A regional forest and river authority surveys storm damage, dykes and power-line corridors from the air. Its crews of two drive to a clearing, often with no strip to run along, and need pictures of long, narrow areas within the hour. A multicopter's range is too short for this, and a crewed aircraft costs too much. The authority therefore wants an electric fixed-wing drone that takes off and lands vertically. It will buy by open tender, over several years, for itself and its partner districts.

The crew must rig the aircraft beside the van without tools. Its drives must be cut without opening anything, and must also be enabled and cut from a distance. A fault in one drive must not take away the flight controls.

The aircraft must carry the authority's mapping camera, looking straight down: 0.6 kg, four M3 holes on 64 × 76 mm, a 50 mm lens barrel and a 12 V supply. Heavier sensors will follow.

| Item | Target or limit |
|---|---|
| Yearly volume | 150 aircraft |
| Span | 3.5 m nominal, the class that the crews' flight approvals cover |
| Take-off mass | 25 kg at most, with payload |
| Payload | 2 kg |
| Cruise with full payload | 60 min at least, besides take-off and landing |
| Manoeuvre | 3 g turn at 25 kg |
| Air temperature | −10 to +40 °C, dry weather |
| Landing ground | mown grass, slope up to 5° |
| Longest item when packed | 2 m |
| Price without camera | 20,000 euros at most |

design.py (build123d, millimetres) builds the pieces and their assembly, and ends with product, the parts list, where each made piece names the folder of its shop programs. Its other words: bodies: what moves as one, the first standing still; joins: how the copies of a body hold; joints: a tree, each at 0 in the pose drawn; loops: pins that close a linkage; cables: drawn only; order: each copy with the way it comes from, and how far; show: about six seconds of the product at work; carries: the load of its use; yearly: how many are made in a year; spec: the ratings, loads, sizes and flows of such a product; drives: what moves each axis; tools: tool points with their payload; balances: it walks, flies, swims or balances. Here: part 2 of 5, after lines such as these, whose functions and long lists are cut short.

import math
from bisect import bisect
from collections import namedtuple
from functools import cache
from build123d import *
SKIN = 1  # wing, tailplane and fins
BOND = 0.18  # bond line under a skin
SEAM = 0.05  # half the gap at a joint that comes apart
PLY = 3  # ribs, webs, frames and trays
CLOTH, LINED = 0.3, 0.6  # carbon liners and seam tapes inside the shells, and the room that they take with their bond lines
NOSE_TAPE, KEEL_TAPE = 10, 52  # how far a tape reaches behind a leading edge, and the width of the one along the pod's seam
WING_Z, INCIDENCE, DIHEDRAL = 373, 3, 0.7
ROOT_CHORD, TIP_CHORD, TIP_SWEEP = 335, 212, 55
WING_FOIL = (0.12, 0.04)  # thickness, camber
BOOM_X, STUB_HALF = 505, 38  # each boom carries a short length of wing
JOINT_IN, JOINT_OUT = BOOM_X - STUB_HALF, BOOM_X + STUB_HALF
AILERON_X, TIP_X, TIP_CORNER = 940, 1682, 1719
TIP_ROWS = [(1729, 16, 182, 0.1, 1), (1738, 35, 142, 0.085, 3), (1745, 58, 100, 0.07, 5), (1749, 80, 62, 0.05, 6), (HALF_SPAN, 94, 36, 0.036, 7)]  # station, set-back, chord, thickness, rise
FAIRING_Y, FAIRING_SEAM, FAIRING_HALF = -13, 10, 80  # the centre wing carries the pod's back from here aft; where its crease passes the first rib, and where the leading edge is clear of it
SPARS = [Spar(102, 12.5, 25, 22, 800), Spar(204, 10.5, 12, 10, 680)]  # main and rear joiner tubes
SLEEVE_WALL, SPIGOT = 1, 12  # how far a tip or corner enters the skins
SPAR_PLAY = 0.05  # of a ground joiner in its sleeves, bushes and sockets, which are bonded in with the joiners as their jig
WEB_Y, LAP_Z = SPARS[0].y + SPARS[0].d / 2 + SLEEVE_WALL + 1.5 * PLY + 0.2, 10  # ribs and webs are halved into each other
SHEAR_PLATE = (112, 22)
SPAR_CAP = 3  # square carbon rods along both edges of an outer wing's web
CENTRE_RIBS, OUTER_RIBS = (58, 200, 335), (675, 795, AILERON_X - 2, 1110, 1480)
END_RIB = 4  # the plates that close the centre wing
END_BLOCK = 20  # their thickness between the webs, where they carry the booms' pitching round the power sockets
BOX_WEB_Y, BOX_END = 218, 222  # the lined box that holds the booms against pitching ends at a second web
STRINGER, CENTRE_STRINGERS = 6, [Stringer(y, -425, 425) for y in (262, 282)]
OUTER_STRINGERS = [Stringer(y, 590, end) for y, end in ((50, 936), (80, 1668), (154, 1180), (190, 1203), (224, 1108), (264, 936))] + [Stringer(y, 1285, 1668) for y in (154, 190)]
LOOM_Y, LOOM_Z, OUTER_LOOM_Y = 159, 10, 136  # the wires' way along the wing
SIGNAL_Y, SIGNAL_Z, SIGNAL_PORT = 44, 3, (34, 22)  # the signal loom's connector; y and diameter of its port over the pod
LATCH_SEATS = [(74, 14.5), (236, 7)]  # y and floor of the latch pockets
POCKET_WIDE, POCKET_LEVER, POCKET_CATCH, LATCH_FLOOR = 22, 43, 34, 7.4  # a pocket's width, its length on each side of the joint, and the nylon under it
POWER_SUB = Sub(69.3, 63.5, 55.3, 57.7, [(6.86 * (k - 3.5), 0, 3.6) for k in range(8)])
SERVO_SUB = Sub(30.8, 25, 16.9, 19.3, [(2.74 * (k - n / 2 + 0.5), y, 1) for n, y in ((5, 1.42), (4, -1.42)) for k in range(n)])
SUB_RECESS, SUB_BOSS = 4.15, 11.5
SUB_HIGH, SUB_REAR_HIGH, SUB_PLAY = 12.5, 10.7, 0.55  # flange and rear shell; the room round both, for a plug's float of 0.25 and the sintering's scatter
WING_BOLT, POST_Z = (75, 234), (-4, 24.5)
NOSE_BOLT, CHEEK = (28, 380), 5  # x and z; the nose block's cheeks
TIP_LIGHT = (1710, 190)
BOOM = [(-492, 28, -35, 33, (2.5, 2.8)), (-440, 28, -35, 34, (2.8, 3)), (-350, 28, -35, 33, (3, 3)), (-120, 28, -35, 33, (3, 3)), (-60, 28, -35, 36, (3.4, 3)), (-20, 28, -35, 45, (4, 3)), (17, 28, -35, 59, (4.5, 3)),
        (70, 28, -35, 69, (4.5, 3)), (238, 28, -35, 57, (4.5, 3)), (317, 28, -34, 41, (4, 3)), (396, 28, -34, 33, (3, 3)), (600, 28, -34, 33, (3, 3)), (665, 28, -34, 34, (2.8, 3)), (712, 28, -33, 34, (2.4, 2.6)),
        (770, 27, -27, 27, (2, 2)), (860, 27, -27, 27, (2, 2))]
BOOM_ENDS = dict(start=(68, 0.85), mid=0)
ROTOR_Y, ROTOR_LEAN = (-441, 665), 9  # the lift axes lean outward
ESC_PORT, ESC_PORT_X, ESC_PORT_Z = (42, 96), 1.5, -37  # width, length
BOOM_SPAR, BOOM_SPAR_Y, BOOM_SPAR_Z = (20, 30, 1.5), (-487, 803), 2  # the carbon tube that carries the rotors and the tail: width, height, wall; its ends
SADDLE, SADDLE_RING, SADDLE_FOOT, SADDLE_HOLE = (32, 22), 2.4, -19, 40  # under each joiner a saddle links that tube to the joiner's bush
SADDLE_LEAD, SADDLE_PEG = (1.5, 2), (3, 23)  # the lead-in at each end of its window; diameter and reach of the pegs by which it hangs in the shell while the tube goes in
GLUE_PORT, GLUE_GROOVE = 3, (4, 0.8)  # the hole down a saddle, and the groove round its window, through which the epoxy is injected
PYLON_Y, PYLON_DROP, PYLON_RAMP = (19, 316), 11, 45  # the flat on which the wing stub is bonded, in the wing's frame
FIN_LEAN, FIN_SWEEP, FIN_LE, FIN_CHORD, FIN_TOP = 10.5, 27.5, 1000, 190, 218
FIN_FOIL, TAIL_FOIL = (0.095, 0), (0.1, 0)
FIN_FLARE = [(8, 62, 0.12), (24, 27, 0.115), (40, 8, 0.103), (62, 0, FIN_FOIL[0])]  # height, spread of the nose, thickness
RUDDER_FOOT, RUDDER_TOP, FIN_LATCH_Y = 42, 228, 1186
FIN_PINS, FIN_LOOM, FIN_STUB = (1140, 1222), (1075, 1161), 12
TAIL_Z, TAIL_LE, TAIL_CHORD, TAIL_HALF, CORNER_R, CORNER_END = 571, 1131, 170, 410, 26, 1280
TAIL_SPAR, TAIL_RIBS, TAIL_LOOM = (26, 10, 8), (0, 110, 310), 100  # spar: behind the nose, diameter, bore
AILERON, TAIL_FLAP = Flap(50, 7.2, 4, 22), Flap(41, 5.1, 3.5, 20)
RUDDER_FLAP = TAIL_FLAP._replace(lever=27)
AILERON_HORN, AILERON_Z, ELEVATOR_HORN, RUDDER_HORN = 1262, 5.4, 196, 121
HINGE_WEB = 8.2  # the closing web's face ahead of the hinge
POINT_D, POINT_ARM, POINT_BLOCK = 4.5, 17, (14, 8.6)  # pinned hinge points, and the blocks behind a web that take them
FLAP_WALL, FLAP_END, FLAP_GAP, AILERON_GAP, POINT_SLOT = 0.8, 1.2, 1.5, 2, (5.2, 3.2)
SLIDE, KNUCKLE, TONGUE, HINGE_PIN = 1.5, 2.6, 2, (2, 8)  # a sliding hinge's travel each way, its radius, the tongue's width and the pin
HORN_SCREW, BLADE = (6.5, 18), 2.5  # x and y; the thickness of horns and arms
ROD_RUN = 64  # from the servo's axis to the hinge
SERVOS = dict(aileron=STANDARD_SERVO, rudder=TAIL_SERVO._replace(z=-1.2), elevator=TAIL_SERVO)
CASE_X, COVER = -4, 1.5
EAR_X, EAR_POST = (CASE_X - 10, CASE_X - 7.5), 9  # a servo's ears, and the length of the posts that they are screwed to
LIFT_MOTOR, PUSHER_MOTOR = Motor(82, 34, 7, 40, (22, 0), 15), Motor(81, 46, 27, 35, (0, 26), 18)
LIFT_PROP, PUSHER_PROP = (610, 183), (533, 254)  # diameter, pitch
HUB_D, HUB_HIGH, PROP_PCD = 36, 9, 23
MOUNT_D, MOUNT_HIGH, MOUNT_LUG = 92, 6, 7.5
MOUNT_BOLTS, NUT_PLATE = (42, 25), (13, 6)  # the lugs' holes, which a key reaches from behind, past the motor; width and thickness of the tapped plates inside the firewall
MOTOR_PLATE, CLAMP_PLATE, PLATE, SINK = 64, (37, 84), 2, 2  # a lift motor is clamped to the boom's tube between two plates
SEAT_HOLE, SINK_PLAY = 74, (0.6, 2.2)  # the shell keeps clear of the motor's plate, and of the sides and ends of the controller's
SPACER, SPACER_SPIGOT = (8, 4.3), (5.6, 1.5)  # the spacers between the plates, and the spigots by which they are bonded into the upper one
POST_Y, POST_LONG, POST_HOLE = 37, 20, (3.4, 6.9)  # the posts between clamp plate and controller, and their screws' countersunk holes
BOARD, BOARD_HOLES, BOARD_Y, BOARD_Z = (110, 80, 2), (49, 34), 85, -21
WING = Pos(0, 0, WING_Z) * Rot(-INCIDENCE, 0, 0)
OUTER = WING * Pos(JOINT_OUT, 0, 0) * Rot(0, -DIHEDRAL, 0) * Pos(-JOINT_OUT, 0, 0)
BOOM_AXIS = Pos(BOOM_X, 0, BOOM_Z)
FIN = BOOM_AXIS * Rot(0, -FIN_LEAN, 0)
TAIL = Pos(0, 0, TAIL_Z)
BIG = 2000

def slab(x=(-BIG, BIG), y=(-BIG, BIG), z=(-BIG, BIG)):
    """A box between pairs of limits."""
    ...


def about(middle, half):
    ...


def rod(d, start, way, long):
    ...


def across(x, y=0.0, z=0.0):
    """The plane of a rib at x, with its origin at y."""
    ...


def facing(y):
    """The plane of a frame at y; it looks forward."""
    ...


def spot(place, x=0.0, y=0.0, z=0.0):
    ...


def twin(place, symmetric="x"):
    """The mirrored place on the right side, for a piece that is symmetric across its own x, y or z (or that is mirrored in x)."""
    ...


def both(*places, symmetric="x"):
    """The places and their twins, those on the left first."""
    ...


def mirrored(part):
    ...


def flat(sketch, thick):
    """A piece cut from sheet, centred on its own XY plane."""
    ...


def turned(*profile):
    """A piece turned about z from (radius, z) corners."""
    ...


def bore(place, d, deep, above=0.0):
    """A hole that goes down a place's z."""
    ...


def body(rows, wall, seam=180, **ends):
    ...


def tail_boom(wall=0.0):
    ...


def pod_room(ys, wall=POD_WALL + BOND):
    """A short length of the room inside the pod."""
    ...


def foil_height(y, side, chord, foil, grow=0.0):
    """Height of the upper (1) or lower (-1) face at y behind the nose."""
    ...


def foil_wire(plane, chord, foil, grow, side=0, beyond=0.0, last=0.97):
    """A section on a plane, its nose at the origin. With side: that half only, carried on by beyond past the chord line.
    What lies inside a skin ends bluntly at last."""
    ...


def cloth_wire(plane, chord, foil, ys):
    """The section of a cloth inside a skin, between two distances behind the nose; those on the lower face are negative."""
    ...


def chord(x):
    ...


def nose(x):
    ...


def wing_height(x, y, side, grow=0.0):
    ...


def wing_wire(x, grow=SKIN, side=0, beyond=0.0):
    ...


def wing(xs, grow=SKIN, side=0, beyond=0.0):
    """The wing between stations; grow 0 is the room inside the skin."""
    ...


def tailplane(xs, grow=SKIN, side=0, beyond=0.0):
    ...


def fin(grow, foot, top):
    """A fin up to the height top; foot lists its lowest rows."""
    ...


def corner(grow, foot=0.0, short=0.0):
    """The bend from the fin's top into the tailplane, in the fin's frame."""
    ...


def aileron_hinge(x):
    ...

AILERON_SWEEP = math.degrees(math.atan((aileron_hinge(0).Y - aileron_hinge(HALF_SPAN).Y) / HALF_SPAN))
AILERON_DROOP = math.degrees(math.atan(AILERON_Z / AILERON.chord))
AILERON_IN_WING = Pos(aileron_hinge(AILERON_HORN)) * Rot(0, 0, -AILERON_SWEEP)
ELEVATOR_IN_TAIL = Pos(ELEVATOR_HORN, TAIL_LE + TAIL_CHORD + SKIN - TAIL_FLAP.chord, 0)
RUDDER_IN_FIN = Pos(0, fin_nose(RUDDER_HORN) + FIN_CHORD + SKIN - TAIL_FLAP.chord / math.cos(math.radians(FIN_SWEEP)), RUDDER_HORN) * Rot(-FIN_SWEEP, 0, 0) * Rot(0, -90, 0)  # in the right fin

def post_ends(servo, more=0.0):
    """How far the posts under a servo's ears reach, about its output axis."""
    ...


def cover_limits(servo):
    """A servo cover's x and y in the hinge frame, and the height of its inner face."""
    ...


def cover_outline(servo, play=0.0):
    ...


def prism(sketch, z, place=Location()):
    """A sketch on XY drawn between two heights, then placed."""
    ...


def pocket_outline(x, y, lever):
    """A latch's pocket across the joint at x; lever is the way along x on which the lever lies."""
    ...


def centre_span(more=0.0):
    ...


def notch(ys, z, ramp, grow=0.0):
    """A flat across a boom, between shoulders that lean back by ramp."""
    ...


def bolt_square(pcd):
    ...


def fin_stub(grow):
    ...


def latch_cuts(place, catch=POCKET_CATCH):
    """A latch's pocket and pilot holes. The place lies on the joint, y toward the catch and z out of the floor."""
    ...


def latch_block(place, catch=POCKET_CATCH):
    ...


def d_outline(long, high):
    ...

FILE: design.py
def rear_shell(sub, play=0.0):
    """The outline of a connector's rear shell; rounding the D's corners takes 0.84 off its length."""
    return d_outline(sub.rear + 0.84 + 2 * play, SUB_REAR_HIGH + 2 * play)


def make_sub(sub, male):
    """A D-subminiature plug or socket; the back of its flange lies on z = 0."""
    # A plug floats 0.25 each way on two bushes, so that it takes no load; the bushes are drawn as part of the flange
    with BuildPart() as half:
        with BuildSketch():
            RectangleRounded(sub.flange, SUB_HIGH, 1)
            with GridLocations(sub.holes, 0, 2, 1):
                Circle(1.55, mode=Mode.SUBTRACT)
        extrude(amount=0.8)
        add(prism(rear_shell(sub), (-8, 0)))
        if male:
            add(prism(d_outline(sub.shell + 1, 9.2), (0.8, 6.7)))
            add(prism(d_outline(sub.shell, 8.4), (0.8, 6.7)), mode=Mode.SUBTRACT)
            add([rod(d - 0.1, (x, y, 0.8), (0, 0, 1), 5) for x, y, d in sub.contacts])
        else:
            add(prism(d_outline(sub.shell - 0.5, 7.9), (0.8, 6.9)))
            add([rod(d + 0.1, (x, y, 1.9), (0, 0, 1), 5) for x, y, d in sub.contacts], mode=Mode.SUBTRACT)
    return half.part


def sub_cuts(place, sub):
    """Recess, window and pilot holes for a D-subminiature connector."""
    recess, window = slab(about(0, sub.flange / 2 + SUB_PLAY), about(0, SUB_HIGH / 2 + SUB_PLAY), (0, 6)), prism(rear_shell(sub, SUB_PLAY), (-12, 1))
    return [place * recess, place * window, *(bore(place * Pos(x, 0, 0), 2.2, 6.5, 1) for x in about(0, sub.holes / 2))]


def sub_boss(place, sub):
    return place * slab(about(0, sub.flange / 2 + SUB_PLAY + 1.3), about(0, SUB_HIGH / 2 + SUB_PLAY + 1.4), (SUB_RECESS - SUB_BOSS, SUB_RECESS + 1))


def make_quick_plug(pins, male):
    """One half of a keyed quick-release plug; the halves meet on z = 0."""
    with BuildPart() as half:
        with BuildSketch() as outline:
            Rectangle(3.4 * pins + 2, 5.5)
            chamfer(outline.vertices().group_by(Axis.Y)[-1], 1.2)
        extrude(amount=-9)
        with BuildSketch():
            with GridLocations(3.4, 0, pins, 1):
                Circle(0.8)
        extrude(amount=5 if male else -5.5, mode=Mode.ADD if male else Mode.SUBTRACT)
    return half.part


def quick_plug_cuts(place, pins):
    return [place * slab(about(0, 1.7 * pins + 1.25), about(0, 3), (-9.1, 1)), place * slab(about(0, 1.7 * pins), about(0, 2.2), (-14, 0))]


FACE_ABOUT = Rot(0, 180, 0)
OUTER_IN_WING = WING.inverse() * OUTER
INNER_LATCHES = [Pos(JOINT_IN, y, floor) * Rot(0, 0, -90) for y, floor in LATCH_SEATS]  # in the wing's frame
OUTER_LATCHES = [Pos(JOINT_OUT, y, floor) * Rot(0, 0, 90) for y, floor in LATCH_SEATS]  # in the outer wing's frame
INNER_SOCKET, OUTER_SOCKET = (Location(across(x - SUB_RECESS, LOOM_Y, LOOM_Z)) for x in (JOINT_IN, JOINT_OUT))
SIGNAL_SOCKET = Location(across(JOINT_IN - SUB_RECESS, SIGNAL_Y, SIGNAL_Z))
INNER_PLUG, OUTER_PLUG, SIGNAL_PLUG = (socket * Pos(0, 0, 2 * SUB_RECESS) * FACE_ABOUT for socket in (INNER_SOCKET, OUTER_SOCKET, SIGNAL_SOCKET))


# ---------------------------------------------------------------- wing structure

def sleeve_d(spar):
    return spar.d + 2 * SLEEVE_WALL


def spar_way(spar, d):
    return rod(d, (JOINT_IN - 60, spar.y, spar.z), (1, 0, 0), 200)


def make_joiner(spar):
    r, half = spar.d / 2, spar.reach
    return turned((spar.bore / 2, -half), (r - 0.5, -half), (r, 1 - half), (r, half - 1), (r - 0.5, half), (spar.bore / 2, half))


def make_sleeve(spar, half=JOINT_IN - 0.2):
    """The tube in which a joiner slides: through the centre wing, or as a bush through a stub."""
    r, outside = (spar.d + SPAR_PLAY) / 2, sleeve_d(spar) / 2
    return turned((r, 0.6 - half), (r + 0.3, -half), (outside, -half), (outside, half), (r + 0.3, half), (r, half - 0.6))


def make_spar_socket(spar):
    """The closed tube in an outer wing that takes a joiner's end."""
    deep, r = spar.reach + 0.5 - JOINT_OUT, (spar.d + SPAR_PLAY) / 2
    return turned((r + 0.4, 0.4), (sleeve_d(spar) / 2, 0.4), (sleeve_d(spar) / 2, deep + 2), (0, deep + 2), (0, deep), (r, deep), (r, 1.4))


def hinge_web_front(x):
    return aileron_hinge(x).Y - HINGE_WEB - PLY - 0.1


OUTER_WEB = (JOINT_OUT + SEAM + PLY + 0.1, TIP_X - SPIGOT - 0.1)


def web_edge(x, side, y=WEB_Y, thick=PLY, inset=BOND):
    """How high (1) or low (-1) a web at y has room at x."""
    return side * min(side * wing_height(x, at, side, -inset) for at in about(y, thick / 2))


def lap_height(x, y):
    """Where a stringer and a rib are halved into each other."""
    return round((wing_height(x, y, 1) + wing_height(x, y, -1)) / 2, 1)


def cap_place(side, x=sum(OUTER_WEB) / 2):
    """The middle of the upper or lower spar cap at x, with z along it."""
    a, b = (Vector(end, WEB_Y, web_edge(end, side) - side * SPAR_CAP / 2) for end in OUTER_WEB)
    return Location(Plane(a + (b - a) * ((x - a.X) / (b.X - a.X)), x_dir=(0, 1, 0), z_dir=b - a))


def make_spar_cap():
    with BuildPart() as cap:
        Box(SPAR_CAP, SPAR_CAP, math.floor(OUTER_WEB[1] - OUTER_WEB[0]))
    return cap.part


def make_shear_plate():
    """Bonded between an outer wing's web and its main spar socket."""
    with BuildSketch() as plate:
        RectangleRounded(*SHEAR_PLATE, 3)
    return flat(plate.sketch, PLY)


def rib_window(x):
    with BuildSketch() as window:
        with Locations((nose(x) + 0.14 * chord(x), 0.023 * chord(x))):
            SlotOverall(round(0.12 * chord(x)), round(0.05 * chord(x)), rotation=8)
    return window.sketch


def make_wing_rib(x):
    """A plywood rib at x, drawn as seen from the tip. Its nose is cut back for the seam tape."""
    outer, small = x > JOINT_OUT, x + PLY / 2
    section = lambda inset: Face(foil_wire(Plane((nose(small), 0, 0)), chord(small), WING_FOIL, -inset))
    with BuildSketch() as rib:
        add(section(BOND) if outer else [section(LINED) & slab(x=(0, BOX_END + 0.5)), section(BOND) & slab(x=(BOX_END + 0.5, BIG))])
        if x > CENTRE_RIBS[0]:
            Rectangle(2 * (nose(small) + NOSE_TAPE + 0.6), 100, mode=Mode.SUBTRACT)
        with Locations([(y, LAP_Z) for y in ([WEB_Y] if outer else [WEB_Y, BOX_WEB_Y])]):
            Rectangle(PLY + 0.2, 30, align=(Align.CENTER, Align.MIN), mode=Mode.SUBTRACT)
        for y, start, end in OUTER_STRINGERS if outer else CENTRE_STRINGERS:
            if start < x < end:
                with Locations((y, lap_height(x, y))):
                    Rectangle(STRINGER + 0.2, 30, align=(Align.CENTER, Align.MIN), mode=Mode.SUBTRACT)
        if outer:
            with Locations((WEB_Y, cap_place(-1, x).position.Z + SPAR_CAP / 2 + 0.1)):
                Rectangle(SPAR_CAP + 0.2, 30, align=(Align.CENTER, Align.MAX), mode=Mode.SUBTRACT)
        else:
            add(rib_window(x), mode=Mode.SUBTRACT)
        for spar in SPARS:
            if x < spar.reach:
                with Locations((spar.y, spar.z - outer * (x - JOINT_OUT) * math.tan(math.radians(DIHEDRAL)))):
                    Circle(sleeve_d(spar) / 2 + 0.1, mode=Mode.SUBTRACT)
        with Locations((OUTER_LOOM_Y if outer else LOOM_Y, LOOM_Z)):
            SlotOverall(22 if outer else 56, 13 if outer else 18, mode=Mode.SUBTRACT)
        if x == CENTRE_RIBS[0]:
            with Locations((FAIRING_SEAM, wing_height(x, FAIRING_SEAM, 1))):
                Circle(2.5, mode=Mode.SUBTRACT)
        if x > AILERON_X:
            with Locations((hinge_web_front(small), 0)):
                Rectangle(100, 100, align=(Align.MIN, Align.CENTER), mode=Mode.SUBTRACT)
    return flat(rib.sketch, PLY)


def web_plate(xs, laps, y, thick=PLY, under=BOND, over=BOND, cap=0.0):
    """A web at y between stations, halved for the ribs at the given x and height."""
    with BuildSketch() as web:
        Polygon(*((x, web_edge(x, -1, y, thick, under) + cap) for x in xs), *((x, web_edge(x, 1, y, thick, over) - cap) for x in xs[::-1]), align=None)
        with Locations(laps):
            Rectangle(PLY + 0.2, 30, align=(Align.CENTER, Align.MAX), mode=Mode.SUBTRACT)
    return flat(web.sketch, thick)


def make_centre_web(y):
    return web_plate(centre_span(-END_RIB - 0.1), [(s * x, LAP_Z) for x in CENTRE_RIBS for s in (1, -1)], y, under=LINED, over=LINED)


def make_outer_web():
    return web_plate(OUTER_WEB, [(x, LAP_Z) for x in OUTER_RIBS], WEB_Y, cap=SPAR_CAP + SEAM)


def make_stringer(stringer):
    y, start, end = stringer
    crossed = [s * x for x in CENTRE_RIBS + OUTER_RIBS for s in (1, -1) if start < s * x < end]
    return web_plate([start, 0, end] if start < 0 else [start, end], [(x, lap_height(x, y)) for x in crossed], y, STRINGER, over=BOND / 2)


def wing_cloth(xs, ys):
    """A cloth inside the wing's skins; ys gives its edges at a station."""
    return Solid.make_loft([cloth_wire(across(x, nose(x)), chord(x), WING_FOIL, ys(x)) for x in xs], ruled=True)


def make_nose_tape(outer, side):
    """Laps the seam between the skins inside a leading edge."""
    xs = OUTER_WEB if outer else (FAIRING_HALF, JOINT_IN - END_RIB - 0.2)
    tape = wing_cloth(xs, lambda x: about(0, NOSE_TAPE))
    return tape if side > 0 else mirrored(tape)


def make_liner(face, side):
    """Carbon sheet, its fibres at 45 degrees, bonded inside the centre wing's top (1) or bottom (-1) skin from the first rib to the end rib."""
    with BuildPart() as liner:
        add(wing_cloth((CENTRE_RIBS[0] - PLY / 2, JOINT_IN - 0.2), lambda x: (face * (NOSE_TAPE + 0.2), face * (BOX_END - nose(x)))))
        if face > 0:
            add(prism(pocket_outline(JOINT_IN, LATCH_SEATS[0][0], -1), (LATCH_SEATS[0][1], 40)), mode=Mode.SUBTRACT)
    return liner.part if side > 0 else mirrored(liner.part)


def hinge_web(corners, points):
    """The web that closes a wing or tailplane ahead of a hinge, with holes for the hinge points."""
    with BuildSketch() as web:
        Polygon(*corners, align=None)
        with Locations([(x, 0) for x in points]):
            Circle(POINT_D / 2 + 0.1, mode=Mode.SUBTRACT)
    return flat(web.sketch, PLY)


def make_aileron_web():
    def edge(x, side):
        return x - AILERON_HORN, side * min(side * wing_height(x, aileron_hinge(x).Y - HINGE_WEB - back, side, -BOND) for back in (0, PLY)) - AILERON_Z

    ends = (AILERON_X - 0.2, TIP_X + 0.3)
    return hinge_web([*(edge(x, -1) for x in ends), *(edge(x, 1) for x in ends[::-1])], CONTROLS["aileron"].points)


@cache
def end_rib(x, way):
    """The rib that closes a wing panel at a joint, with its latch pockets and connectors; the panel lies that way from x.
    It stands proud of the skins, and the latches draw its face against the stub's."""
    span = sorted((x - way * SEAM, x + way * (POCKET_LEVER + 5)))
    if way < 0:
        latches, subs, frame = INNER_LATCHES, [(INNER_SOCKET, POWER_SUB), (SIGNAL_SOCKET, SERVO_SUB)], Location()
        room = (wing(span, -LINED) & slab(y=(0, BOX_END + 0.5))).fuse(wing(span, -BOND) & slab(y=(BOX_END + 0.5, BIG)))
    else:
        latches, subs, frame, room = OUTER_LATCHES, [(OUTER_PLUG, SERVO_SUB)], OUTER_IN_WING.inverse(), wing(span, -BOND)
    with BuildPart() as rib:
        add([slab((x - way, x + way * (SEAM + (END_RIB if way < 0 else PLY))), (0, ROOT_CHORD), (-20, 40)), *(sub_boss(*sub) for sub in subs), *map(latch_block, latches)])
        if way < 0:
            add([rod(sleeve_d(spar) + 3, (x, spar.y, spar.z), (way, 0, 0), SPIGOT) for spar in SPARS])
            add(slab((x, x - END_BLOCK), (WEB_Y + PLY / 2 + 0.1, BOX_WEB_Y - PLY / 2 - 0.1), (-20, 40)))
            add(INNER_SOCKET * prism(rear_shell(POWER_SUB, SUB_PLAY), (-END_BLOCK, 0)), mode=Mode.SUBTRACT)
        add(room, mode=Mode.INTERSECT)
        add([*(cut for latch in latches for cut in latch_cuts(latch)), *(cut for sub in subs for cut in sub_cuts(*sub))], mode=Mode.SUBTRACT)
        add([frame * spar_way(spar, sleeve_d(spar) + 0.2) for spar in SPARS], mode=Mode.SUBTRACT)
    return rib.part


def make_left_end_rib():
    return end_rib(JOINT_IN, -1)


def make_right_end_rib():
    return mirrored(end_rib(JOINT_IN, -1))


def make_left_root_rib():
    return end_rib(JOINT_OUT, 1)


def make_right_root_rib():
    return mirrored(end_rib(JOINT_OUT, 1))


NOSE_BOLTS = both(Location(facing(FAIRING_Y)) * Pos(*NOSE_BOLT))  # z looks forward


def make_nose_block():
    """Takes the two bolts on which the pod hangs. Its cheeks are bonded to the first ribs, and ring the main sleeve."""
    rib, main = CENTRE_RIBS[0], SPARS[0]
    reach, web = rib - PLY / 2 - 0.1, WEB_Y - PLY / 2 - 0.1
    with BuildPart() as block:
        with BuildSketch(Plane(WING * Location(across(-reach)))):
            add(Face(foil_wire(Plane((nose(rib), 0, 0)), chord(rib), WING_FOIL, -0.5)))
            Rectangle(2 * web, 100, mode=Mode.INTERSECT)
            with Locations((main.y, main.z)):
                Circle(sleeve_d(main) / 2 + 0.15, mode=Mode.SUBTRACT)
            add(rib_window(rib), mode=Mode.SUBTRACT)
        extrude(amount=2 * reach)
        add(WING * slab(about(0, reach - CHEEK), (18, BIG)), mode=Mode.SUBTRACT)
        add(WING * slab(about(0, reach - 10), (-4, 16), (0.3, 9)))
        add(pod_room((FAIRING_Y, FAIRING_Y + 11.5), SKIN + BOND) & WING * slab(about(0, reach - 10), z=(0.3, 40)))
        add([bore(place, 6, 10) for place in NOSE_BOLTS], mode=Mode.SUBTRACT)
    return block.part


def make_bolt_post():
    """Carries a wing bolt's load between the skins; it is bonded to the first rib."""
    half = WING_BOLT[0] - CENTRE_RIBS[0] - PLY / 2 - 0.1
    section = Face(foil_wire(across(-half, nose(WING_BOLT[0] + half) - WING_BOLT[1], 0.08), chord(WING_BOLT[0] + half), WING_FOIL, -0.2))
    with BuildPart() as post:
        Cylinder(9, 60)
        Box(2 * half, 4, 60)
        add(Solid.extrude(section, (2 * half, 0, 0)), mode=Mode.INTERSECT)
        add(turned((0, POST_Z[0]), (5.2, POST_Z[0]), (5.85, POST_Z[0] + 1), (5.85, POST_Z[1]), (0, POST_Z[1])))
        Cylinder(2.7, 60, mode=Mode.SUBTRACT)
    return post.part


def make_board_rail():
    """Bonded under the centre wing; the distribution board hangs on its two posts."""
    ys = [BOARD_Y + BOARD_HOLES[1] * k / 4 for k in (-4.6, -2, 0, 2, 4.6)]
    under = [(y, wing_height(BOARD_HOLES[0] - 4, y, -1, SKIN + 0.1)) for y in ys]
    with BuildPart() as rail:
        with BuildSketch(across(-4)):
            with BuildLine():
                Spline(*under)
                Polyline(under[-1], (ys[-1], under[-1][1] - 3), (ys[0], under[0][1] - 3), under[0])
            make_face()
        extrude(amount=8, dir=(1, 0, 0))
        for y in about(BOARD_Y, BOARD_HOLES[1]):
            add(rod(7.4, (0, y, BOARD_Z), (0, 0, 1), wing_height(BOARD_HOLES[0], y, -1, SKIN + 1) - BOARD_Z))
            add(rod(2.2, (0, y, BOARD_Z), (0, 0, 1), 8.5), mode=Mode.SUBTRACT)
    return rail.part


def saddle_place(spar):
    """Upright, on a joiner's axis."""
    return Pos(spot(WING, BOOM_X, spar.y, spar.z))


def peg_height(spar):
    """Where a saddle's pegs lie on the boom's flat."""
    return (SADDLE_PEG[0] / 2 - spar.z - PYLON_DROP) / math.cos(math.radians(INCIDENCE))


def make_saddle(spar):
    """Rings a joiner's bush above and the boom's tube below; the wires pass through its upper window.
    The tube goes in dry, and epoxy is injected until it shows at both ends of the lower window."""
    wide, r, in_saddle = SADDLE[0], sleeve_d(spar) / 2, saddle_place(spar).inverse()
    axis, half, (flare, lead), (peg, reach) = spot(in_saddle * BOOM_AXIS).Z, min(SADDLE[1] / 2, r + SADDLE_RING), SADDLE_LEAD, SADDLE_PEG
    middle = Pos(0, 0, axis) * Rot(0, ROTOR_LEAN, 0) * Pos(0, 0, BOOM_SPAR_Z)
    window = lambda y, grow: middle * Location(facing(y)) * RectangleRounded(BOOM_SPAR[0] + 2 * grow, BOOM_SPAR[1] + 2 * grow, BOOM_SPAR[2] + grow - 0.5)
    throat = [window(y, BOND + grow) for y, grow in ((-half, flare), (lead - half, 0), (half - lead, 0), (half, flare))]
    groove = [window(y, BOND + GLUE_GROOVE[1]) for y in about(0, GLUE_GROOVE[0] / 2)]
    with BuildPart() as saddle:
        add(slab(about(0, wide / 2), about(0, half), (axis + SADDLE_FOOT, 0)))
        add([rod(2 * (r + SADDLE_RING), (-wide / 2, 0, 0), (1, 0, 0), wide), rod(peg, (-reach, 0, peg_height(spar)), (1, 0, 0), 2 * reach)])
        add(rod(2 * r + 0.3, (-wide, 0, 0), (1, 0, 0), 2 * wide), mode=Mode.SUBTRACT)
        add(slab(about(0, wide / 2 - 5), z=(axis + BOOM_SPAR_Z + BOOM_SPAR[1] / 2 + 7, -r - 2)), mode=Mode.SUBTRACT)
        loft(throat, ruled=True, mode=Mode.SUBTRACT)
        loft(groove, ruled=True, mode=Mode.SUBTRACT)
        add(rod(GLUE_PORT, (0, 0, axis), (0, 0, 1), 2 * r - axis), mode=Mode.SUBTRACT)
    return saddle.part


def saddle_mortise(spar):
    """The room in a stub for a saddle's head and pegs, in the wing's frame."""
    half, r, peg = SADDLE[0] / 2 + 0.15, sleeve_d(spar) / 2 + SADDLE_RING + 0.15, SADDLE_PEG[0] / 2 + 0.3
    pegs = slab(about(0, SADDLE_PEG[1] + 0.3), about(0, peg), (-BIG, peg_height(spar) + peg))
    return [WING.inverse() * saddle_place(spar) * shape for shape in (slab(about(0, half), about(0, r), (-BIG, 0)), rod(2 * r, (-half, 0, 0), (1, 0, 0), 2 * half), pegs)]


@cache
def make_left_stub():
    """The length of wing that a boom carries, with the keel that is bonded on the boom's flat."""
    def between(inset):
        return slab(x=(JOINT_IN + SEAM + inset, BIG)) & OUTER_IN_WING * slab(x=(0, JOINT_OUT - SEAM - inset))

    span, in_wing = about(BOOM_X, STUB_HALF + 2), WING.inverse() * BOOM_AXIS
    latches = [*INNER_LATCHES, *(OUTER_IN_WING * place for place in OUTER_LATCHES)]
    subs = [(INNER_PLUG, POWER_SUB), (SIGNAL_PLUG, SERVO_SUB), (OUTER_IN_WING * OUTER_SOCKET, SERVO_SUB)]
    keel = in_wing * body(BOOM, 0, 270, **BOOM_ENDS) & notch(PYLON_Y, -PYLON_DROP, PYLON_RAMP, -0.1)
    with BuildPart() as room:
        add(wing(span, -0.3) & between(2.5))
        add(slab(about(BOOM_X, 19), (75, 275), (1.6 - PYLON_DROP, 2)))
        add([*(spar_way(spar, sleeve_d(spar) + 3) for spar in SPARS), *(sub_boss(*sub) for sub in subs)], mode=Mode.SUBTRACT)
        add([slab(y=about(y, POCKET_WIDE / 2 + 1.5), z=(floor - LATCH_FLOOR, 40)) for y, floor in LATCH_SEATS], mode=Mode.SUBTRACT)
    with BuildPart() as stub:
        add(wing(span) & between(0))
        add(keel)
        add(rod(23.6, (BOOM_X, LOOM_Y, -PYLON_DROP - 2.5), (0, 0, 1), 3))
        add(room.part, mode=Mode.SUBTRACT)
        add([rod(20.6, (BOOM_X, LOOM_Y, -PYLON_DROP - 3), (0, 0, 1), 6), *(cut for spar in SPARS for cut in saddle_mortise(spar))], mode=Mode.SUBTRACT)
        add([cut for place in latches for cut in latch_cuts(place)], mode=Mode.SUBTRACT)
        add([*(cut for sub in subs for cut in sub_cuts(*sub)), *(spar_way(spar, sleeve_d(spar) + 0.3) for spar in SPARS)], mode=Mode.SUBTRACT)
    return stub.part


def make_right_stub():
    return mirrored(make_left_stub())


LIGHT = Pos(*TIP_LIGHT, wing_height(*TIP_LIGHT, -1, SKIN + 0.3)) * Rot(180, 0, 0)


@cache
def make_left_tip():
    """A rounded tip; its spigot is bonded between the skins."""
    rows = lambda grow: [foil_wire(across(x, nose(TIP_CORNER) + back + 2 * (grow < 0), rise), size - 4 * (grow < 0), (thick, WING_FOIL[1] * thick / WING_FOIL[0]), grow) for x, back, size, thick, rise in TIP_ROWS]
    ahead = hinge_web_front(TIP_X) - 0.3
    with BuildPart() as tip:
        add(Solid.make_loft([wing_wire(TIP_X + SEAM), wing_wire(TIP_CORNER), *rows(SKIN)], ruled=True))
        add(Pos(1, 0, 0) * Solid.extrude(Face(wing_wire(TIP_X, -BOND)), (-SPIGOT - 1, 0, 0)) & slab(y=(0, ahead)))
        add(Pos(3, 0, 0) * Solid.extrude(Face(wing_wire(TIP_X, -1.4)), (-SPIGOT - 4, 0, 0)) & slab(y=(0, ahead - 1.3)), mode=Mode.SUBTRACT)
        add(Solid.make_loft([wing_wire(TIP_X + 2, -0.2), wing_wire(TIP_CORNER, -0.2), *rows(-0.5)[:2]], ruled=True) & slab(y=(0, ahead + 22)), mode=Mode.SUBTRACT)
        add(bore(LIGHT, 8.2, 4, 2), mode=Mode.SUBTRACT)
    return tip.part


def make_right_tip():
    return mirrored(make_left_tip())


def make_tip_light():
    with BuildPart() as light:
        add(turned((0, -5), (4, -5), (4, 0), (5.2, 0), (5.2, 3), (0, 3)))
        fillet(light.edges().sort_by(Axis.Z)[-1], 2.5)
    return light.part

# ---------------------------------------------------------------- control surfaces and their drives


class Control(namedtuple("Control", "hinge flap servo span splice mitres fixed sliding droop screw")):
    """span, splice, and the fixed and the sliding hinge points: along the hinge; screw: the horn screws' length."""

    @property
    def points(self):
        return self.fixed + self.sliding


def along_rudder(h):
    return (h - RUDDER_HORN) / math.cos(math.radians(FIN_SWEEP))


CONTROLS = dict(
    aileron=Control(OUTER * AILERON_IN_WING, AILERON, SERVOS["aileron"], (AILERON_X + AILERON_GAP - AILERON_HORN, TIP_X - AILERON_GAP - AILERON_HORN), 42, (-AILERON_SWEEP, -AILERON_SWEEP), (-40,), (-280, 110, 380), AILERON_DROOP, 16),
    elevator=Control(TAIL * ELEVATOR_IN_TAIL, TAIL_FLAP, SERVOS["elevator"], (FLAP_GAP / 2 - ELEVATOR_HORN, TAIL_HALF - FLAP_GAP - ELEVATOR_HORN), 40, (0, 0), (-30,), (-160, 80, 180), 0, 13),
    rudder=Control(twin(FIN) * RUDDER_IN_FIN, RUDDER_FLAP, SERVOS["rudder"], (along_rudder(RUDDER_FOOT), along_rudder(RUDDER_TOP)), None, (0, FIN_SWEEP), (-62, 87), (), 0, 13))
ALONG_X = Location(across(0))  # turns a round piece's z along x


def flap_taper(flap):
    """The angle of a surface's faces; its trailing edge is 1.2 thick."""
    return math.asin(flap.nose / math.hypot(flap.chord, 0.6)) - math.atan2(0.6, flap.chord)


def flap_half(flap, y, inset=0.0):
    return (flap.nose - inset - y * math.sin(flap_taper(flap))) / math.cos(flap_taper(flap))


def flap_length(flap, xs, inset=0.0):
    """A length of a surface, or of the room inside its wall, which leaves the trailing edge solid."""
    r, a = flap.nose - inset, flap_taper(flap)
    end = (r - 0.5) / math.sin(a) if inset else flap.chord
    with BuildPart() as length:
        with BuildSketch(across(xs[0])):
            with BuildLine():
                arc = ThreePointArc((r * math.sin(a), r * math.cos(a)), (-r, 0), (r * math.sin(a), -r * math.cos(a)))
                Polyline(arc @ 1, (end, -flap_half(flap, end, inset)), (end, flap_half(flap, end, inset)), arc @ 0)
            make_face()
        extrude(amount=xs[1] - xs[0], dir=(1, 0, 0))
    return length.part


def horn_holes():
    return [(2.4, (x, HORN_SCREW[1], 8), (0, 0, -1), 16) for x in about(0, HORN_SCREW[0])]


def make_flap(control):
    """A hollow aileron, elevator or rudder with closed ends, and solid seats for its hinge points and its horn."""
    flap, (wide, deep) = control.flap, POINT_SLOT
    beyond = lambda wall: [Pos(x - way * wall, 0, 0) * Rot(0, 0, -mitre) * slab(x=(0, way * 100)) for x, mitre, way in zip(control.span, control.mitres, (-1, 1))]
    rough = control.span[0] - 30, control.span[1] + 30
    slots = lambda wall: [slab(about(x, (HINGE_PIN[1] / 2 + SLIDE + 0.3 if x in control.sliding else wide / 2) + wall), (-20, deep + wall)) for x in control.points]
    with BuildPart() as room:
        add(flap_length(flap, rough, FLAP_WALL))
        add([*beyond(FLAP_END), *slots(FLAP_END), slab(about(0, HORN_SCREW[0] + 4), about(HORN_SCREW[1], 5)), *(slab(about(x, wide / 2 + FLAP_END), (-20, POINT_ARM + FLAP_END)) for x in control.points)], mode=Mode.SUBTRACT)
    with BuildPart() as surface:
        add(flap_length(flap, rough))
        add([*beyond(0), room.part], mode=Mode.SUBTRACT)
        add([*slots(0), *(rod(POINT_D + 0.2, (x, 0, 0), (0, 1, 0), POINT_ARM + 0.2) for x in control.points)], mode=Mode.SUBTRACT)
        add([rod(*hole) for hole in horn_holes()], mode=Mode.SUBTRACT)
        if control.splice is None:
            add([rod(4, (control.span[0], y, 0), (1, 0, 0), 3) for y in (0, 8)], mode=Mode.SUBTRACT)  # powder and water leave by the rudder's foot
    return surface.part


def make_flap_half(control, way):
    """The inner (-1) or outer (1) half of a surface; the inner one's spigot is bonded into the outer one."""
    x = control.splice  # ailerons and elevators are longer than the sintering chamber
    with BuildPart() as half:
        add(make_flap(control) & slab(x=(x + way * SEAM, way * BIG)))
        if way < 0:
            add([flap_length(control.flap, (x - 3, x - SEAM), FLAP_WALL / 2), flap_length(control.flap, (x - SEAM, x + SPIGOT), FLAP_WALL + 0.15)])
            add(flap_length(control.flap, (x - 3, x + SPIGOT), 2 * FLAP_WALL + 0.15), mode=Mode.SUBTRACT)
    return half.part


def make_hinge_point(way):
    """The forked fixed (-1) or the moving (1) arm of a pinned hinge point, about its pin along x."""
    with BuildPart() as arm:
        add(Rot(-90 * way, 0, 0) * make_pin(POINT_D, (0 if way < 0 else 3, POINT_ARM)))
        if way < 0:
            add(rod(POINT_D + 0.1, (-POINT_D / 2, 0, 0), (1, 0, 0), POINT_D))
            add([slab(about(0, 0.8), about(0, 2.6)), rod(1.25, (-3, 0, 0), (1, 0, 0), 6)], mode=Mode.SUBTRACT)
        else:
            add([rod(4, (-0.75, 0, 0), (1, 0, 0), 1.5), slab(about(0, 0.75), (0, 4), about(0, 1.4)), rod(1.2, (-POINT_D / 2, 0, 0), (1, 0, 0), POINT_D)])
    return arm.part


PIN_HOLES = {name: (HINGE_PIN[0] + play, (-half, 0, 0), (1, 0, 0), 2 * half + 1) for name, play, half in (("fork", 0.05, HINGE_PIN[1] / 2), ("tongue", 0.1, TONGUE / 2))}


def make_sliding_fork():
    """The fixed arm of a sliding hinge; the pin is bonded in its cheeks."""
    half = HINGE_PIN[1] / 2
    with BuildPart() as fork:
        add(Rot(90, 0, 0) * make_pin(POINT_D, (KNUCKLE, POINT_ARM)))
        with BuildSketch(across(0)):
            Circle(KNUCKLE)
            Rectangle(2 * KNUCKLE + 0.5, 2 * KNUCKLE, align=(Align.MAX, Align.CENTER))
        extrude(amount=half, both=True)
        add([slab(about(0, TONGUE / 2 + SLIDE), about(0, KNUCKLE + 0.4)), rod(*PIN_HOLES["fork"])], mode=Mode.SUBTRACT)
    return fork.part


def make_sliding_tongue():
    """The moving arm, which turns and slides on the pin."""
    with BuildPart() as tongue:
        add(Rot(-90, 0, 0) * make_pin(POINT_D, (KNUCKLE + 0.4, POINT_ARM)))
        with BuildSketch(across(0)):
            Circle(KNUCKLE)
            Rectangle(2 * KNUCKLE, POINT_D - 0.6, align=(Align.MIN, Align.CENTER))
        extrude(amount=TONGUE / 2, both=True)
        add(rod(*PIN_HOLES["tongue"]), mode=Mode.SUBTRACT)
    return tongue.part


def make_hinge_block():
    """Bonded behind a web; drawn in the hinge frame."""
    with BuildPart() as block:
        add(slab(about(0, POINT_BLOCK[0] / 2), (-POINT_ARM - 0.3, -HINGE_WEB - PLY - 0.1), about(0, POINT_BLOCK[1] / 2)))
        add(rod(POINT_D + 0.2, (0, 0, 0), (0, -1, 0), 2 * POINT_ARM), mode=Mode.SUBTRACT)
    return block.part


def plate_top(flap):
    return flap_half(flap, HORN_SCREW[1]) + 1.6


def make_horn_plate(flap):
    ys = about(HORN_SCREW[1], 4)
    with BuildPart() as plate:
        with BuildSketch(across(0)):
            Polygon(*((y, flap_half(flap, y)) for y in ys), *((y, plate_top(flap)) for y in ys[::-1]), align=None)
        extrude(amount=HORN_SCREW[0] + 4, both=True)
        add([rod(*hole) for hole in horn_holes()], mode=Mode.SUBTRACT)
    return plate.part


def make_horn(control):
    flap, ys = control.flap, (9, HORN_SCREW[1] + 4)
    base = plate_top(flap) - control.screw - 0.8
    with BuildPart() as horn:
        with BuildSketch(across(0)):
            Polygon(*((y, base) for y in ys), *((y, -flap_half(flap, y)) for y in ys[::-1]), align=None)
        extrude(amount=HORN_SCREW[0] + 4, both=True)
        with BuildSketch(across(0)):
            Polygon((-2.7, 2.2 - flap.lever), (2, -2.8 - flap.lever), (ys[1], base), (ys[1], base + 1), (ys[0], base + 2), align=None)
            with Locations((0, -flap.lever)):
                Circle(3.6)
                Circle(1.1, mode=Mode.SUBTRACT)
        extrude(amount=BLADE / 2, both=True)
        add([rod(1.7, at, way, 30) for _, at, way, _ in horn_holes()], mode=Mode.SUBTRACT)
    return horn.part


def case_limits(servo):
    """The limits of a servo's case and of its ears, about its output axis."""
    front, rear = servo.axis - servo.long, servo.axis
    return ((CASE_X - servo.high, CASE_X), (front, rear)), (EAR_X, about((front + rear) / 2, servo.ears / 2))


def ear_screws(servo):
    """The places of the screws on a servo's ears, about its output axis."""
    return [Pos(EAR_X[1], y, z) * ALONG_X for y in about(servo.axis - servo.long / 2, servo.pitch / 2) for z in servo.rows]


def servo_axis(servo):
    return Pos(0, -ROD_RUN, servo.z)


def make_servo_case(servo):
    case, ears = case_limits(servo)
    with BuildPart() as housing:
        add(slab(*case, about(0, servo.wide / 2)))
        fillet(housing.edges().filter_by(Axis.X), 1)
        add(slab(*ears, about(0, servo.wide / 2 - 1)))
        add([bore(place, servo.hole, 3) for place in ear_screws(servo)], mode=Mode.SUBTRACT)
        add(rod(6, (CASE_X, 0, 0), (-1, 0, 0), 6.2), mode=Mode.SUBTRACT)
    return housing.part


def make_servo_arm(flap):
    """A servo's output shaft with the arm on its spline."""
    with BuildPart() as arm:
        with BuildSketch(across(0)):
            Circle(4)
            Polygon((-4, 0), (-3, -flap.lever), (3, -flap.lever), (4, 0), align=None)
            with Locations((0, -flap.lever)):
                Circle(3)
                Circle(1.1, mode=Mode.SUBTRACT)
        extrude(amount=BLADE / 2, both=True)
        add([rod(8, (CASE_X + 0.3, 0, 0), (1, 0, 0), -CASE_X - 0.3), rod(5.9, (0, 0, 0), (-1, 0, 0), 6 - CASE_X)])
    return arm.part


def arm_slot(servo):
    """Half the length of the slot in which a servo's arm swings."""
    return round((servo.wide / 2 + COVER) * math.tan(math.radians(27)) + 5)


def cover_screws(servo):
    x, y, z = cover_limits(servo)
    return [Pos(u, v, z - COVER) * Rot(180, 0, 0) for u in (x[0] + 3.8, x[1] - 3.8) for v in (y[0] + 3.8, y[1] - 3.8)]


def make_servo_cover(servo, side):
    """Carries its servo on two posts; drawn about the servo's output axis."""
    case, back = case_limits(servo)[0][1], servo_axis(servo).inverse()
    inner = cover_limits(servo)[2]
    with BuildPart() as cover:
        add(prism(cover_outline(servo), (inner - COVER, inner), back))
        add([slab((EAR_X[0] - EAR_POST, EAR_X[0]), (case[k] + way * 0.3, post_ends(servo)[k]), (-servo.wide / 2, max(servo.rows) + 3.5)) for k, way in enumerate((-1, 1))])
        add(slab(about(0, BLADE / 2 + 0.75), about(0, arm_slot(servo))), mode=Mode.SUBTRACT)
        add([*(bore(back * place, 2.3, COVER) for place in cover_screws(servo)), *(bore(place, servo.pilot, 10.2) for place in ear_screws(servo))], mode=Mode.SUBTRACT)
    return cover.part if side > 0 else mirrored(cover.part)


def bay_blocks(servo):
    """The rim on which a servo's cover is screwed, in the hinge frame."""
    inner = cover_limits(servo)[2]
    return [prism(cover_outline(servo, 3), (inner - 6, inner + 3)), *(bore(place, 5.6, COVER + 6.5) for place in cover_screws(servo))]


def bay_cuts(servo):
    """The cover's recess, and the window that passes the servo, its lead and its plug into the hollow behind."""
    inner = cover_limits(servo)[2]
    window = servo_axis(servo) * slab((CASE_X - servo.high - 0.6, 2.5), post_ends(servo, 0.4), (-servo.wide, 3.5 - servo.wide / 2))
    return [prism(cover_outline(servo, 0.3), (inner - 8, inner)), window, *(bore(place, 1.7, COVER + 5.7) for place in cover_screws(servo))]


def servo_bay(servo, hinge, room):
    inner = cover_limits(servo)[2]
    with BuildPart() as bay:
        add([hinge * block for block in bay_blocks(servo)])
        add(room, mode=Mode.INTERSECT)
        add(prism(cover_outline(servo), (inner, inner + 2.5), hinge))
        add([hinge * cut for cut in bay_cuts(servo)], mode=Mode.SUBTRACT)
    return bay.part


@cache
def make_left_aileron_bay():
    return servo_bay(SERVOS["aileron"], AILERON_IN_WING, wing(about(AILERON_HORN, 70), -BOND))


def make_right_aileron_bay():
    return mirrored(make_left_aileron_bay())


@cache
def make_left_elevator_bay():
    return servo_bay(SERVOS["elevator"], ELEVATOR_IN_TAIL, tailplane(about(ELEVATOR_HORN, 70), -BOND))


def make_right_elevator_bay():
    return mirrored(make_left_elevator_bay())


ROD_END, PUSHROD = 17, 44


def make_rod_end():
    with BuildPart() as end:
        Cylinder(3.5, 4)
        add(slab((0, ROD_END), about(0, 2), about(0, 2)))
        Cylinder(1.53, 4, mode=Mode.SUBTRACT)
        add(rod(2, (ROD_END, 0, 0), (-1, 0, 0), 10), mode=Mode.SUBTRACT)
    return end.part


def make_link_pin():
    """A shoulder screw; its shoulder seats on z = 0."""
    with BuildPart() as pin:
        add(turned((0, -5.3), (1, -5.3), (1, 0), (1.5, 0), (1.5, 4.4), (2.5, 4.4), (2.5, 6.4), (0, 6.4)))
        add(hexagon(1.5, (5, 6.4)), mode=Mode.SUBTRACT)
    return pin.part


def flap_frame(control):
    return control.hinge * Rot(-control.droop, 0, 0)


def arm_frame(control):
    return control.hinge * servo_axis(control.servo) * Rot(-control.droop, 0, 0)


def link_eyes(control, x=0.0):
    """The pin holes of the arm and of the horn, z along the hinge."""
    return [frame * Pos(x, 0, -control.flap.lever) * ALONG_X for frame in (arm_frame(control), flap_frame(control))]


def rod_ends(control):
    a, b = map(Plane, link_eyes(control, BLADE / 2 + 2.2))
    return [Location(Plane(p.origin, x_dir=q.origin - p.origin, z_dir=p.z_dir)) for p, q in ((a, b), (b, a))]


def pushrod(control):
    a, b = (place.position for place in rod_ends(control))
    return Location(Plane((a + b) / 2, z_dir=b - a)) * Pos(0, 0, PUSHROD / 2)


def controls(places, *kinds, symmetric="x"):
    """Places for each kind of control in turn, left then right."""
    return [place for kind in kinds or CONTROLS for place in both(*places(CONTROLS[kind]), symmetric=symmetric)]


# ---------------------------------------------------------------- fins and tailplane

FIN_LATCH, FIN_CATCH = Location(across(0, FIN_LATCH_Y, FIN_TOP)), 27
FIN_SOCKET = Pos(0, FIN_LOOM[1], FIN_TOP) * Rot(0, 0, 90)
FIN_DOWELS = [Pos(0, y, FIN_TOP - 11) for y in FIN_PINS]
DOWEL_HOLES = [(4.1, (0, y, FIN_TOP), (0, 0, 1), 10) for y in FIN_PINS]  # drilled in the corner, which is the jig while the dowels are bonded
TAIL_WEB_FRONT = ELEVATOR_IN_TAIL.position.Y - HINGE_WEB - PLY - 0.1


def in_left_fin(shape):
    """What is drawn in the rudder's hinge frame."""
    return mirrored(RUDDER_IN_FIN * shape)


def rudder_cove():
    foot = along_rudder(RUDDER_FOOT) - FLAP_GAP
    return [in_left_fin(slab((foot, 200), (-TAIL_FLAP.shroud, 80), about(0, 20))), in_left_fin(rod(2 * TAIL_FLAP.nose + 1.2, (foot, 0, 0), (1, 0, 0), 200 - foot))]


def fin_top_bosses():
    return [latch_block(FIN_LATCH, FIN_CATCH), slab(y=about(FIN_LOOM[1], 8), z=(FIN_TOP - 10.5, FIN_TOP)), *(place * rod(8.5, (0, 0, -1.5), (0, 0, 1), 25) for place in FIN_DOWELS)]


@cache
def make_left_fin():
    """A hollow fin that sits on the tail boom, with the rudder's cove and servo bay."""
    rudder, in_fin = CONTROLS["rudder"], FIN.inverse() * BOOM_AXIS
    with BuildPart() as room:
        add(fin(-0.2, [(29, 8, FIN_FOIL[0]), FIN_FLARE[-1]], FIN_TOP - 2.5) & in_left_fin(slab(y=(-BIG, -7.5))))
        add([*fin_top_bosses(), *map(in_left_fin, bay_blocks(rudder.servo))], mode=Mode.SUBTRACT)
        add([in_left_fin(slab(about(x, 4), (-POINT_ARM - 1.5, 0), about(0, 20))) for x in rudder.points], mode=Mode.SUBTRACT)
    with BuildPart() as shell:
        add(fin(SKIN, FIN_FLARE, FIN_TOP))
        add(in_fin * tail_boom(-0.1), mode=Mode.SUBTRACT)
        add(room.part, mode=Mode.SUBTRACT)
        add(in_fin * fin_stub(0.15), mode=Mode.SUBTRACT)
        add(rudder_cove(), mode=Mode.SUBTRACT)
        add([in_left_fin(rod(POINT_D + 0.2, (x, 0, 0), (0, -1, 0), POINT_ARM + 0.3)) for x in rudder.points], mode=Mode.SUBTRACT)
        add([*map(in_left_fin, bay_cuts(rudder.servo)), *latch_cuts(FIN_LATCH, FIN_CATCH), *quick_plug_cuts(FIN_SOCKET, 3)], mode=Mode.SUBTRACT)
        add([place * rod(4.3, (0, 0, 0), (0, 0, 1), 12) for place in FIN_DOWELS], mode=Mode.SUBTRACT)
    return shell.part


def make_right_fin():
    return mirrored(make_left_fin())


@cache
def make_left_corner():
    """The bend at the tailplane's end, which plugs onto a fin."""
    in_fin, spar_y = FIN.inverse() * TAIL, TAIL_LE + TAIL_SPAR[0]
    with BuildPart() as room:
        add(corner(-0.3, 2.5, 2) & slab(y=(0, TAIL_WEB_FRONT)))
        add(in_fin * (tailplane((TAIL_HALF - SPIGOT - 1, TAIL_HALF + 3), -1.4) & slab(y=(0, TAIL_WEB_FRONT - 1.5))))
        add([*fin_top_bosses(), in_fin * slab((0, TAIL_HALF + 14), about(spar_y, 7), about(0, 12))], mode=Mode.SUBTRACT)
    with BuildPart() as bend:
        add(corner(SKIN, 0, SEAM) & slab(y=(0, CORNER_END)))
        add(in_fin * (tailplane((TAIL_HALF - SPIGOT, TAIL_HALF + 1), -BOND) & slab(y=(0, TAIL_WEB_FRONT - 0.1))))
        add(room.part, mode=Mode.SUBTRACT)
        add([cove & slab(z=(0, RUDDER_TOP + FLAP_GAP)) for cove in rudder_cove()], mode=Mode.SUBTRACT)
        add([*latch_cuts(FIN_LATCH, FIN_CATCH), FIN_SOCKET * slab(about(0, 9), about(0, 5), (0, 10))], mode=Mode.SUBTRACT)  # the elevator's plug hangs free on its lead
        add([rod(*hole) for hole in DOWEL_HOLES], mode=Mode.SUBTRACT)
        add(in_fin * rod(TAIL_SPAR[1] + 0.2, (TAIL_HALF + 12.5, spar_y, 0), (-1, 0, 0), 30), mode=Mode.SUBTRACT)
    return bend.part


def make_right_corner():
    return mirrored(make_left_corner())


def make_tail_spar():
    _, d, inside = TAIL_SPAR
    return turned((inside / 2, -TAIL_HALF - 12), (d / 2, -TAIL_HALF - 12), (d / 2, TAIL_HALF + 12), (inside / 2, TAIL_HALF + 12))


def make_tail_rib():
    with BuildSketch() as rib:
        add(Face(foil_wire(Plane.XY, TAIL_CHORD, TAIL_FOIL, -BOND)))
        Rectangle(2 * (NOSE_TAPE + 0.6), 100, mode=Mode.SUBTRACT)
        with Locations((TAIL_WEB_FRONT - TAIL_LE, 0)):
            Rectangle(100, 100, align=(Align.MIN, Align.CENTER), mode=Mode.SUBTRACT)
        with Locations((TAIL_SPAR[0], 0)):
            Circle(TAIL_SPAR[1] / 2 + 0.1, mode=Mode.SUBTRACT)
        with Locations((TAIL_LOOM - 22, 0)):
            SlotOverall(52, 6, mode=Mode.SUBTRACT)
    return flat(rib.sketch, PLY)


def make_tail_web():
    half, high = TAIL_HALF - 0.1, foil_height(TAIL_WEB_FRONT + PLY + 0.1 - TAIL_LE, 1, TAIL_CHORD, TAIL_FOIL, -BOND)
    return hinge_web([(-half, -high), (half, -high), (half, high), (-half, high)], [s * (ELEVATOR_HORN + x) for x in CONTROLS["elevator"].points for s in (1, -1)])


def make_tail_tape():
    half = TAIL_HALF - SPIGOT - 0.5
    return Solid.extrude(Face(cloth_wire(across(-half, TAIL_LE), TAIL_CHORD, TAIL_FOIL, about(0, NOSE_TAPE))), (2 * half, 0, 0))


# ---------------------------------------------------------------- motors and propellers

BEARING = (10, 22, 6)  # 6900
BLADE_ROWS = [(0.04, 0.09, 0.24, 0), (0.16, 0.125, 0.16, 0.5), (0.28, 0.17, 0.1, 1), (0.4, 0.178, 0.085, 1), (0.52, 0.168, 0.08, 1), (0.64, 0.148, 0.08, 1), (0.76, 0.122, 0.08, 1), (0.88, 0.09, 0.08, 1), (1, 0.035, 0.1, 1)]  # radius, chord, thickness, share of the pitch


def bearing_seats(motor):
    return 3, motor.high - 7 - BEARING[2]


def make_motor_base(motor):
    """An outrunner's base and bearing tube; it stands on z = 0."""
    low, top = bearing_seats(motor)
    r, seat = motor.d / 2 - 1, BEARING[1] / 2
    with BuildPart() as base:
        add(turned((seat, 0), (24, 0), (27, 4), (r, 4.5), (r, 7), (13.5, 7.5), (13.5, top + BEARING[2]), (seat, top + BEARING[2]), (seat, top), (9.5, top), (9.5, low + BEARING[2]), (seat, low + BEARING[2])))
        with BuildSketch():
            with PolarLocations(32, 6):
                SlotOverall(20, 9, rotation=90)
            with Locations(motor.leads):
                Circle(motor.hole / 2)
        extrude(amount=8, mode=Mode.SUBTRACT)
        add([rod(4, (x, y, 0), (0, 0, 1), 7.5) for x, y in bolt_square(motor.pcd)], mode=Mode.SUBTRACT)
    return base.part


def make_motor_stator(motor):
    """Twenty-four wound teeth."""
    with BuildPart() as stator:
        with BuildSketch(Plane.XY.offset(10)):
            Circle(motor.d / 2 - 5)
            Circle(13.5, mode=Mode.SUBTRACT)
            with PolarLocations(motor.d / 2 - 11, 24):
                Rectangle(16, 1.6, mode=Mode.SUBTRACT)
        extrude(amount=motor.high - 20)
    return stator.part


def make_motor_bearing():
    inside, outside, wide = BEARING
    return turned((inside / 2, 0), (outside / 2, 0), (outside / 2, wide), (inside / 2, wide))


def make_motor_bell(motor):
    """The bell with its twenty-eight magnets and its shaft."""
    r, top, shaft = motor.d / 2, motor.high, BEARING[0] / 2
    end = top + motor.shaft
    with BuildPart() as bell:
        add(turned((0, 1), (6.5, 1), (6.5, 2.95), (shaft - 0.02, 2.95), (shaft - 0.02, top - 6.95), (6.5, top - 6.95), (6.5, top - 6.5), (18, top - 6.5), (r - 2.5, top - 8.5), (r - 2.5, 8), (r, 8), (r, top - 7), (r - 1.5, top - 5.5),
                   (18, top), (shaft, top), (shaft, end - 0.8), (shaft - 0.8, end), (0, end)))
        with BuildSketch(Plane.XY.offset(10)):
            with PolarLocations(r - 3.2, 28):
                Rectangle(2.6, 6.4)
        extrude(amount=top - 20)
        with BuildSketch(Plane.XY.offset(top)):
            with PolarLocations(28, 6):
                SlotOverall(19, 12, rotation=90)
        extrude(amount=-9, mode=Mode.SUBTRACT)
        if motor == LIFT_MOTOR:
            add([bore(Pos(x, 0, top), 3, 7) for x in about(0, PROP_PCD / 2)], mode=Mode.SUBTRACT)
    return bell.part


@cache
def propeller(size):
    """Two blades along y; it pulls toward +z when it turns counter-clockwise."""
    radius, pitch = size[0] / 2, size[1]

    def section(at, wide, thick, share):
        angle, wide = share * math.atan(pitch / (2 * math.pi * at * radius)), wide * radius
        way = Vector(math.cos(angle), 0, -math.sin(angle))
        return foil_wire(Plane(Vector(0, at * radius, HUB_HIGH / 2 - 0.5) - way * 0.42 * wide, x_dir=way, z_dir=(0, -1, 0)), wide, (thick, 0.03), 0.3)

    blade = Solid.make_loft([section(*row) for row in BLADE_ROWS])
    with BuildPart() as prop:
        Cylinder(HUB_D / 2 + 2 * (size == LIFT_PROP), HUB_HIGH, align=(Align.CENTER, Align.CENTER, Align.MIN))
        add([blade, Rot(0, 0, 180) * blade])
        add(bore(Pos(0, 0, HUB_HIGH), BEARING[0] + 0.05, HUB_HIGH), mode=Mode.SUBTRACT)
        if size == LIFT_PROP:
            add([bore(Pos(x, 0, HUB_HIGH), 3.2, HUB_HIGH) for x in about(0, PROP_PCD / 2)], mode=Mode.SUBTRACT)
    return prop.part


def make_anticlockwise_propeller():
    return propeller(LIFT_PROP)


def make_clockwise_propeller():
    return mirrored(propeller(LIFT_PROP))


def make_pusher_propeller():
    """Turns anticlockwise as seen from behind, which tightens its nut."""
    return mirrored(propeller(PUSHER_PROP))


def make_propeller_plate():
    with BuildSketch() as plate:
        Circle(HUB_D / 2 - 1)
        Circle(4, mode=Mode.SUBTRACT)
        with GridLocations(PROP_PCD, 0, 2, 1):
            Circle(1.7, mode=Mode.SUBTRACT)
    return flat(plate.sketch, 2)


def make_motor_plate():
    """Lies on a boom's tube in the hole of its seat, so that no plastic is clamped under the motor; its four spacers straddle the tube."""
    with BuildSketch() as plate:
        Circle(MOTOR_PLATE / 2)
        Circle(8, mode=Mode.SUBTRACT)
        with Locations(bolt_square(LIFT_MOTOR.pcd)):
            Circle(SPACER_SPIGOT[0] / 2 + 0.1, mode=Mode.SUBTRACT)
        with Locations(LIFT_MOTOR.leads):
            Circle(LIFT_MOTOR.hole / 2, mode=Mode.SUBTRACT)
    return flat(plate.sketch, PLATE)


def spacer_profile():
    (outside, inside), (spigot, high), long = SPACER, SPACER_SPIGOT, BOOM_SPAR[1]
    return [(outside / 2, 0), (outside / 2, long), (spigot / 2, long), (spigot / 2, long + high)], [(inside / 2 + 0.5, 0), (inside / 2, 0.5), (inside / 2, long + high)]


def make_motor_spacer():
    """Bonded into the motor's plate, so that it stays when the motor is changed; its mouth leads the screw in."""
    return collar_part(spacer_profile())


def make_seat_seal():
    """A bead of elastic sealant between a motor's plate and the shell."""
    return make_ring(MOTOR_PLATE, SEAT_HOLE, (-PLATE, 0))


def make_clamp_plate():
    """Lies under the tube; the motor's screws pass through it, and the controller's posts hang on it."""
    with BuildSketch() as outline:
        SlotOverall(*CLAMP_PLATE[::-1], rotation=90)
        with GridLocations(2 * LIFT_MOTOR.leads[0], 0, 2, 1):
            Circle(LIFT_MOTOR.hole / 2, mode=Mode.SUBTRACT)
        with Locations(bolt_square(LIFT_MOTOR.pcd)):
            Circle(2.25, mode=Mode.SUBTRACT)
    with BuildPart() as plate:
        add(flat(outline.sketch, PLATE))
        with Locations([(0, y, PLATE / 2) for y in about(0, POST_Y)]):
            CounterSinkHole(POST_HOLE[0] / 2, POST_HOLE[1] / 2, counter_sink_angle=90)
    return plate.part


def make_sink_plate():
    """Closes a boom's port, and cools the controller that is bonded to it."""
    with BuildSketch() as plate:
        SlotOverall(ESC_PORT[1] - 2 * SINK_PLAY[1], ESC_PORT[0] - 2 * SINK_PLAY[0], rotation=90)
        with Locations([(-ESC_PORT_X, y) for y in (-POST_Y, POST_Y)]):
            Circle(1.7, mode=Mode.SUBTRACT)
    return flat(plate.sketch, SINK)


def make_post():
    with BuildPart() as post:
        add(hexagon(5.5, (0, POST_LONG)))
        add([rod(3, (0, 0, z), (0, 0, way), 8) for z, way in ((0, 1), (POST_LONG, -1))], mode=Mode.SUBTRACT)
    return post.part


def make_grommet(motor, long):
    """Lines the hole of a motor's three leads, whose bullet plugs pass it one by one; its flange lies under z = 0."""
    r = motor.hole / 2
    return turned((r - 1, -1), (r + 1, -1), (r + 1, 0), (r + 0.2, 0), (r + 0.2, long - 0.7), (r - 0.5, long), (r - 1, long))


def mount_holes():
    return [(x, y) for x in about(0, MOUNT_BOLTS[0]) for y in about(0, MOUNT_BOLTS[1])]


def make_pusher_mount():
    """Bolted to the firewall by its four lugs; the motor's screws are sunk in its front face, z = 0."""
    with BuildPart() as mount:
        with BuildSketch() as outline:
            Circle(MOUNT_D / 2)
            for x, y in mount_holes()[2:]:
                SlotCenterPoint((0, 0), (x, y), 2 * MOUNT_LUG)
            fillet(outline.vertices().filter_by(lambda v: abs(math.hypot(v.X, v.Y) - MOUNT_D / 2) < 0.01 and abs(v.Y) > 1), 2)
            Circle(9, mode=Mode.SUBTRACT)
            with Locations(PUSHER_MOTOR.leads):
                Circle(PUSHER_MOTOR.hole / 2 + 0.5, mode=Mode.SUBTRACT)
            with Locations(mount_holes()):
                Circle(2.75, mode=Mode.SUBTRACT)
        extrude(amount=MOUNT_HIGH)
        with Locations(Plane.XY.rotated((180, 0, 0))):
            with Locations(bolt_square(PUSHER_MOTOR.pcd)):
                CounterSinkHole(2.25, 4.7, counter_sink_angle=90)
    return mount.part


def make_nut_plate():
    """Bonded inside the firewall, and tapped M5 for two of the mount's bolts."""
    wide, thick = NUT_PLATE
    with BuildSketch() as plate:
        SlotCenterToCenter(2 * MOUNT_BOLTS[1], wide, rotation=90)
        with GridLocations(0, 2 * MOUNT_BOLTS[1], 1, 2):
            Circle(2.5, mode=Mode.SUBTRACT)
    return flat(plate.sketch, thick)
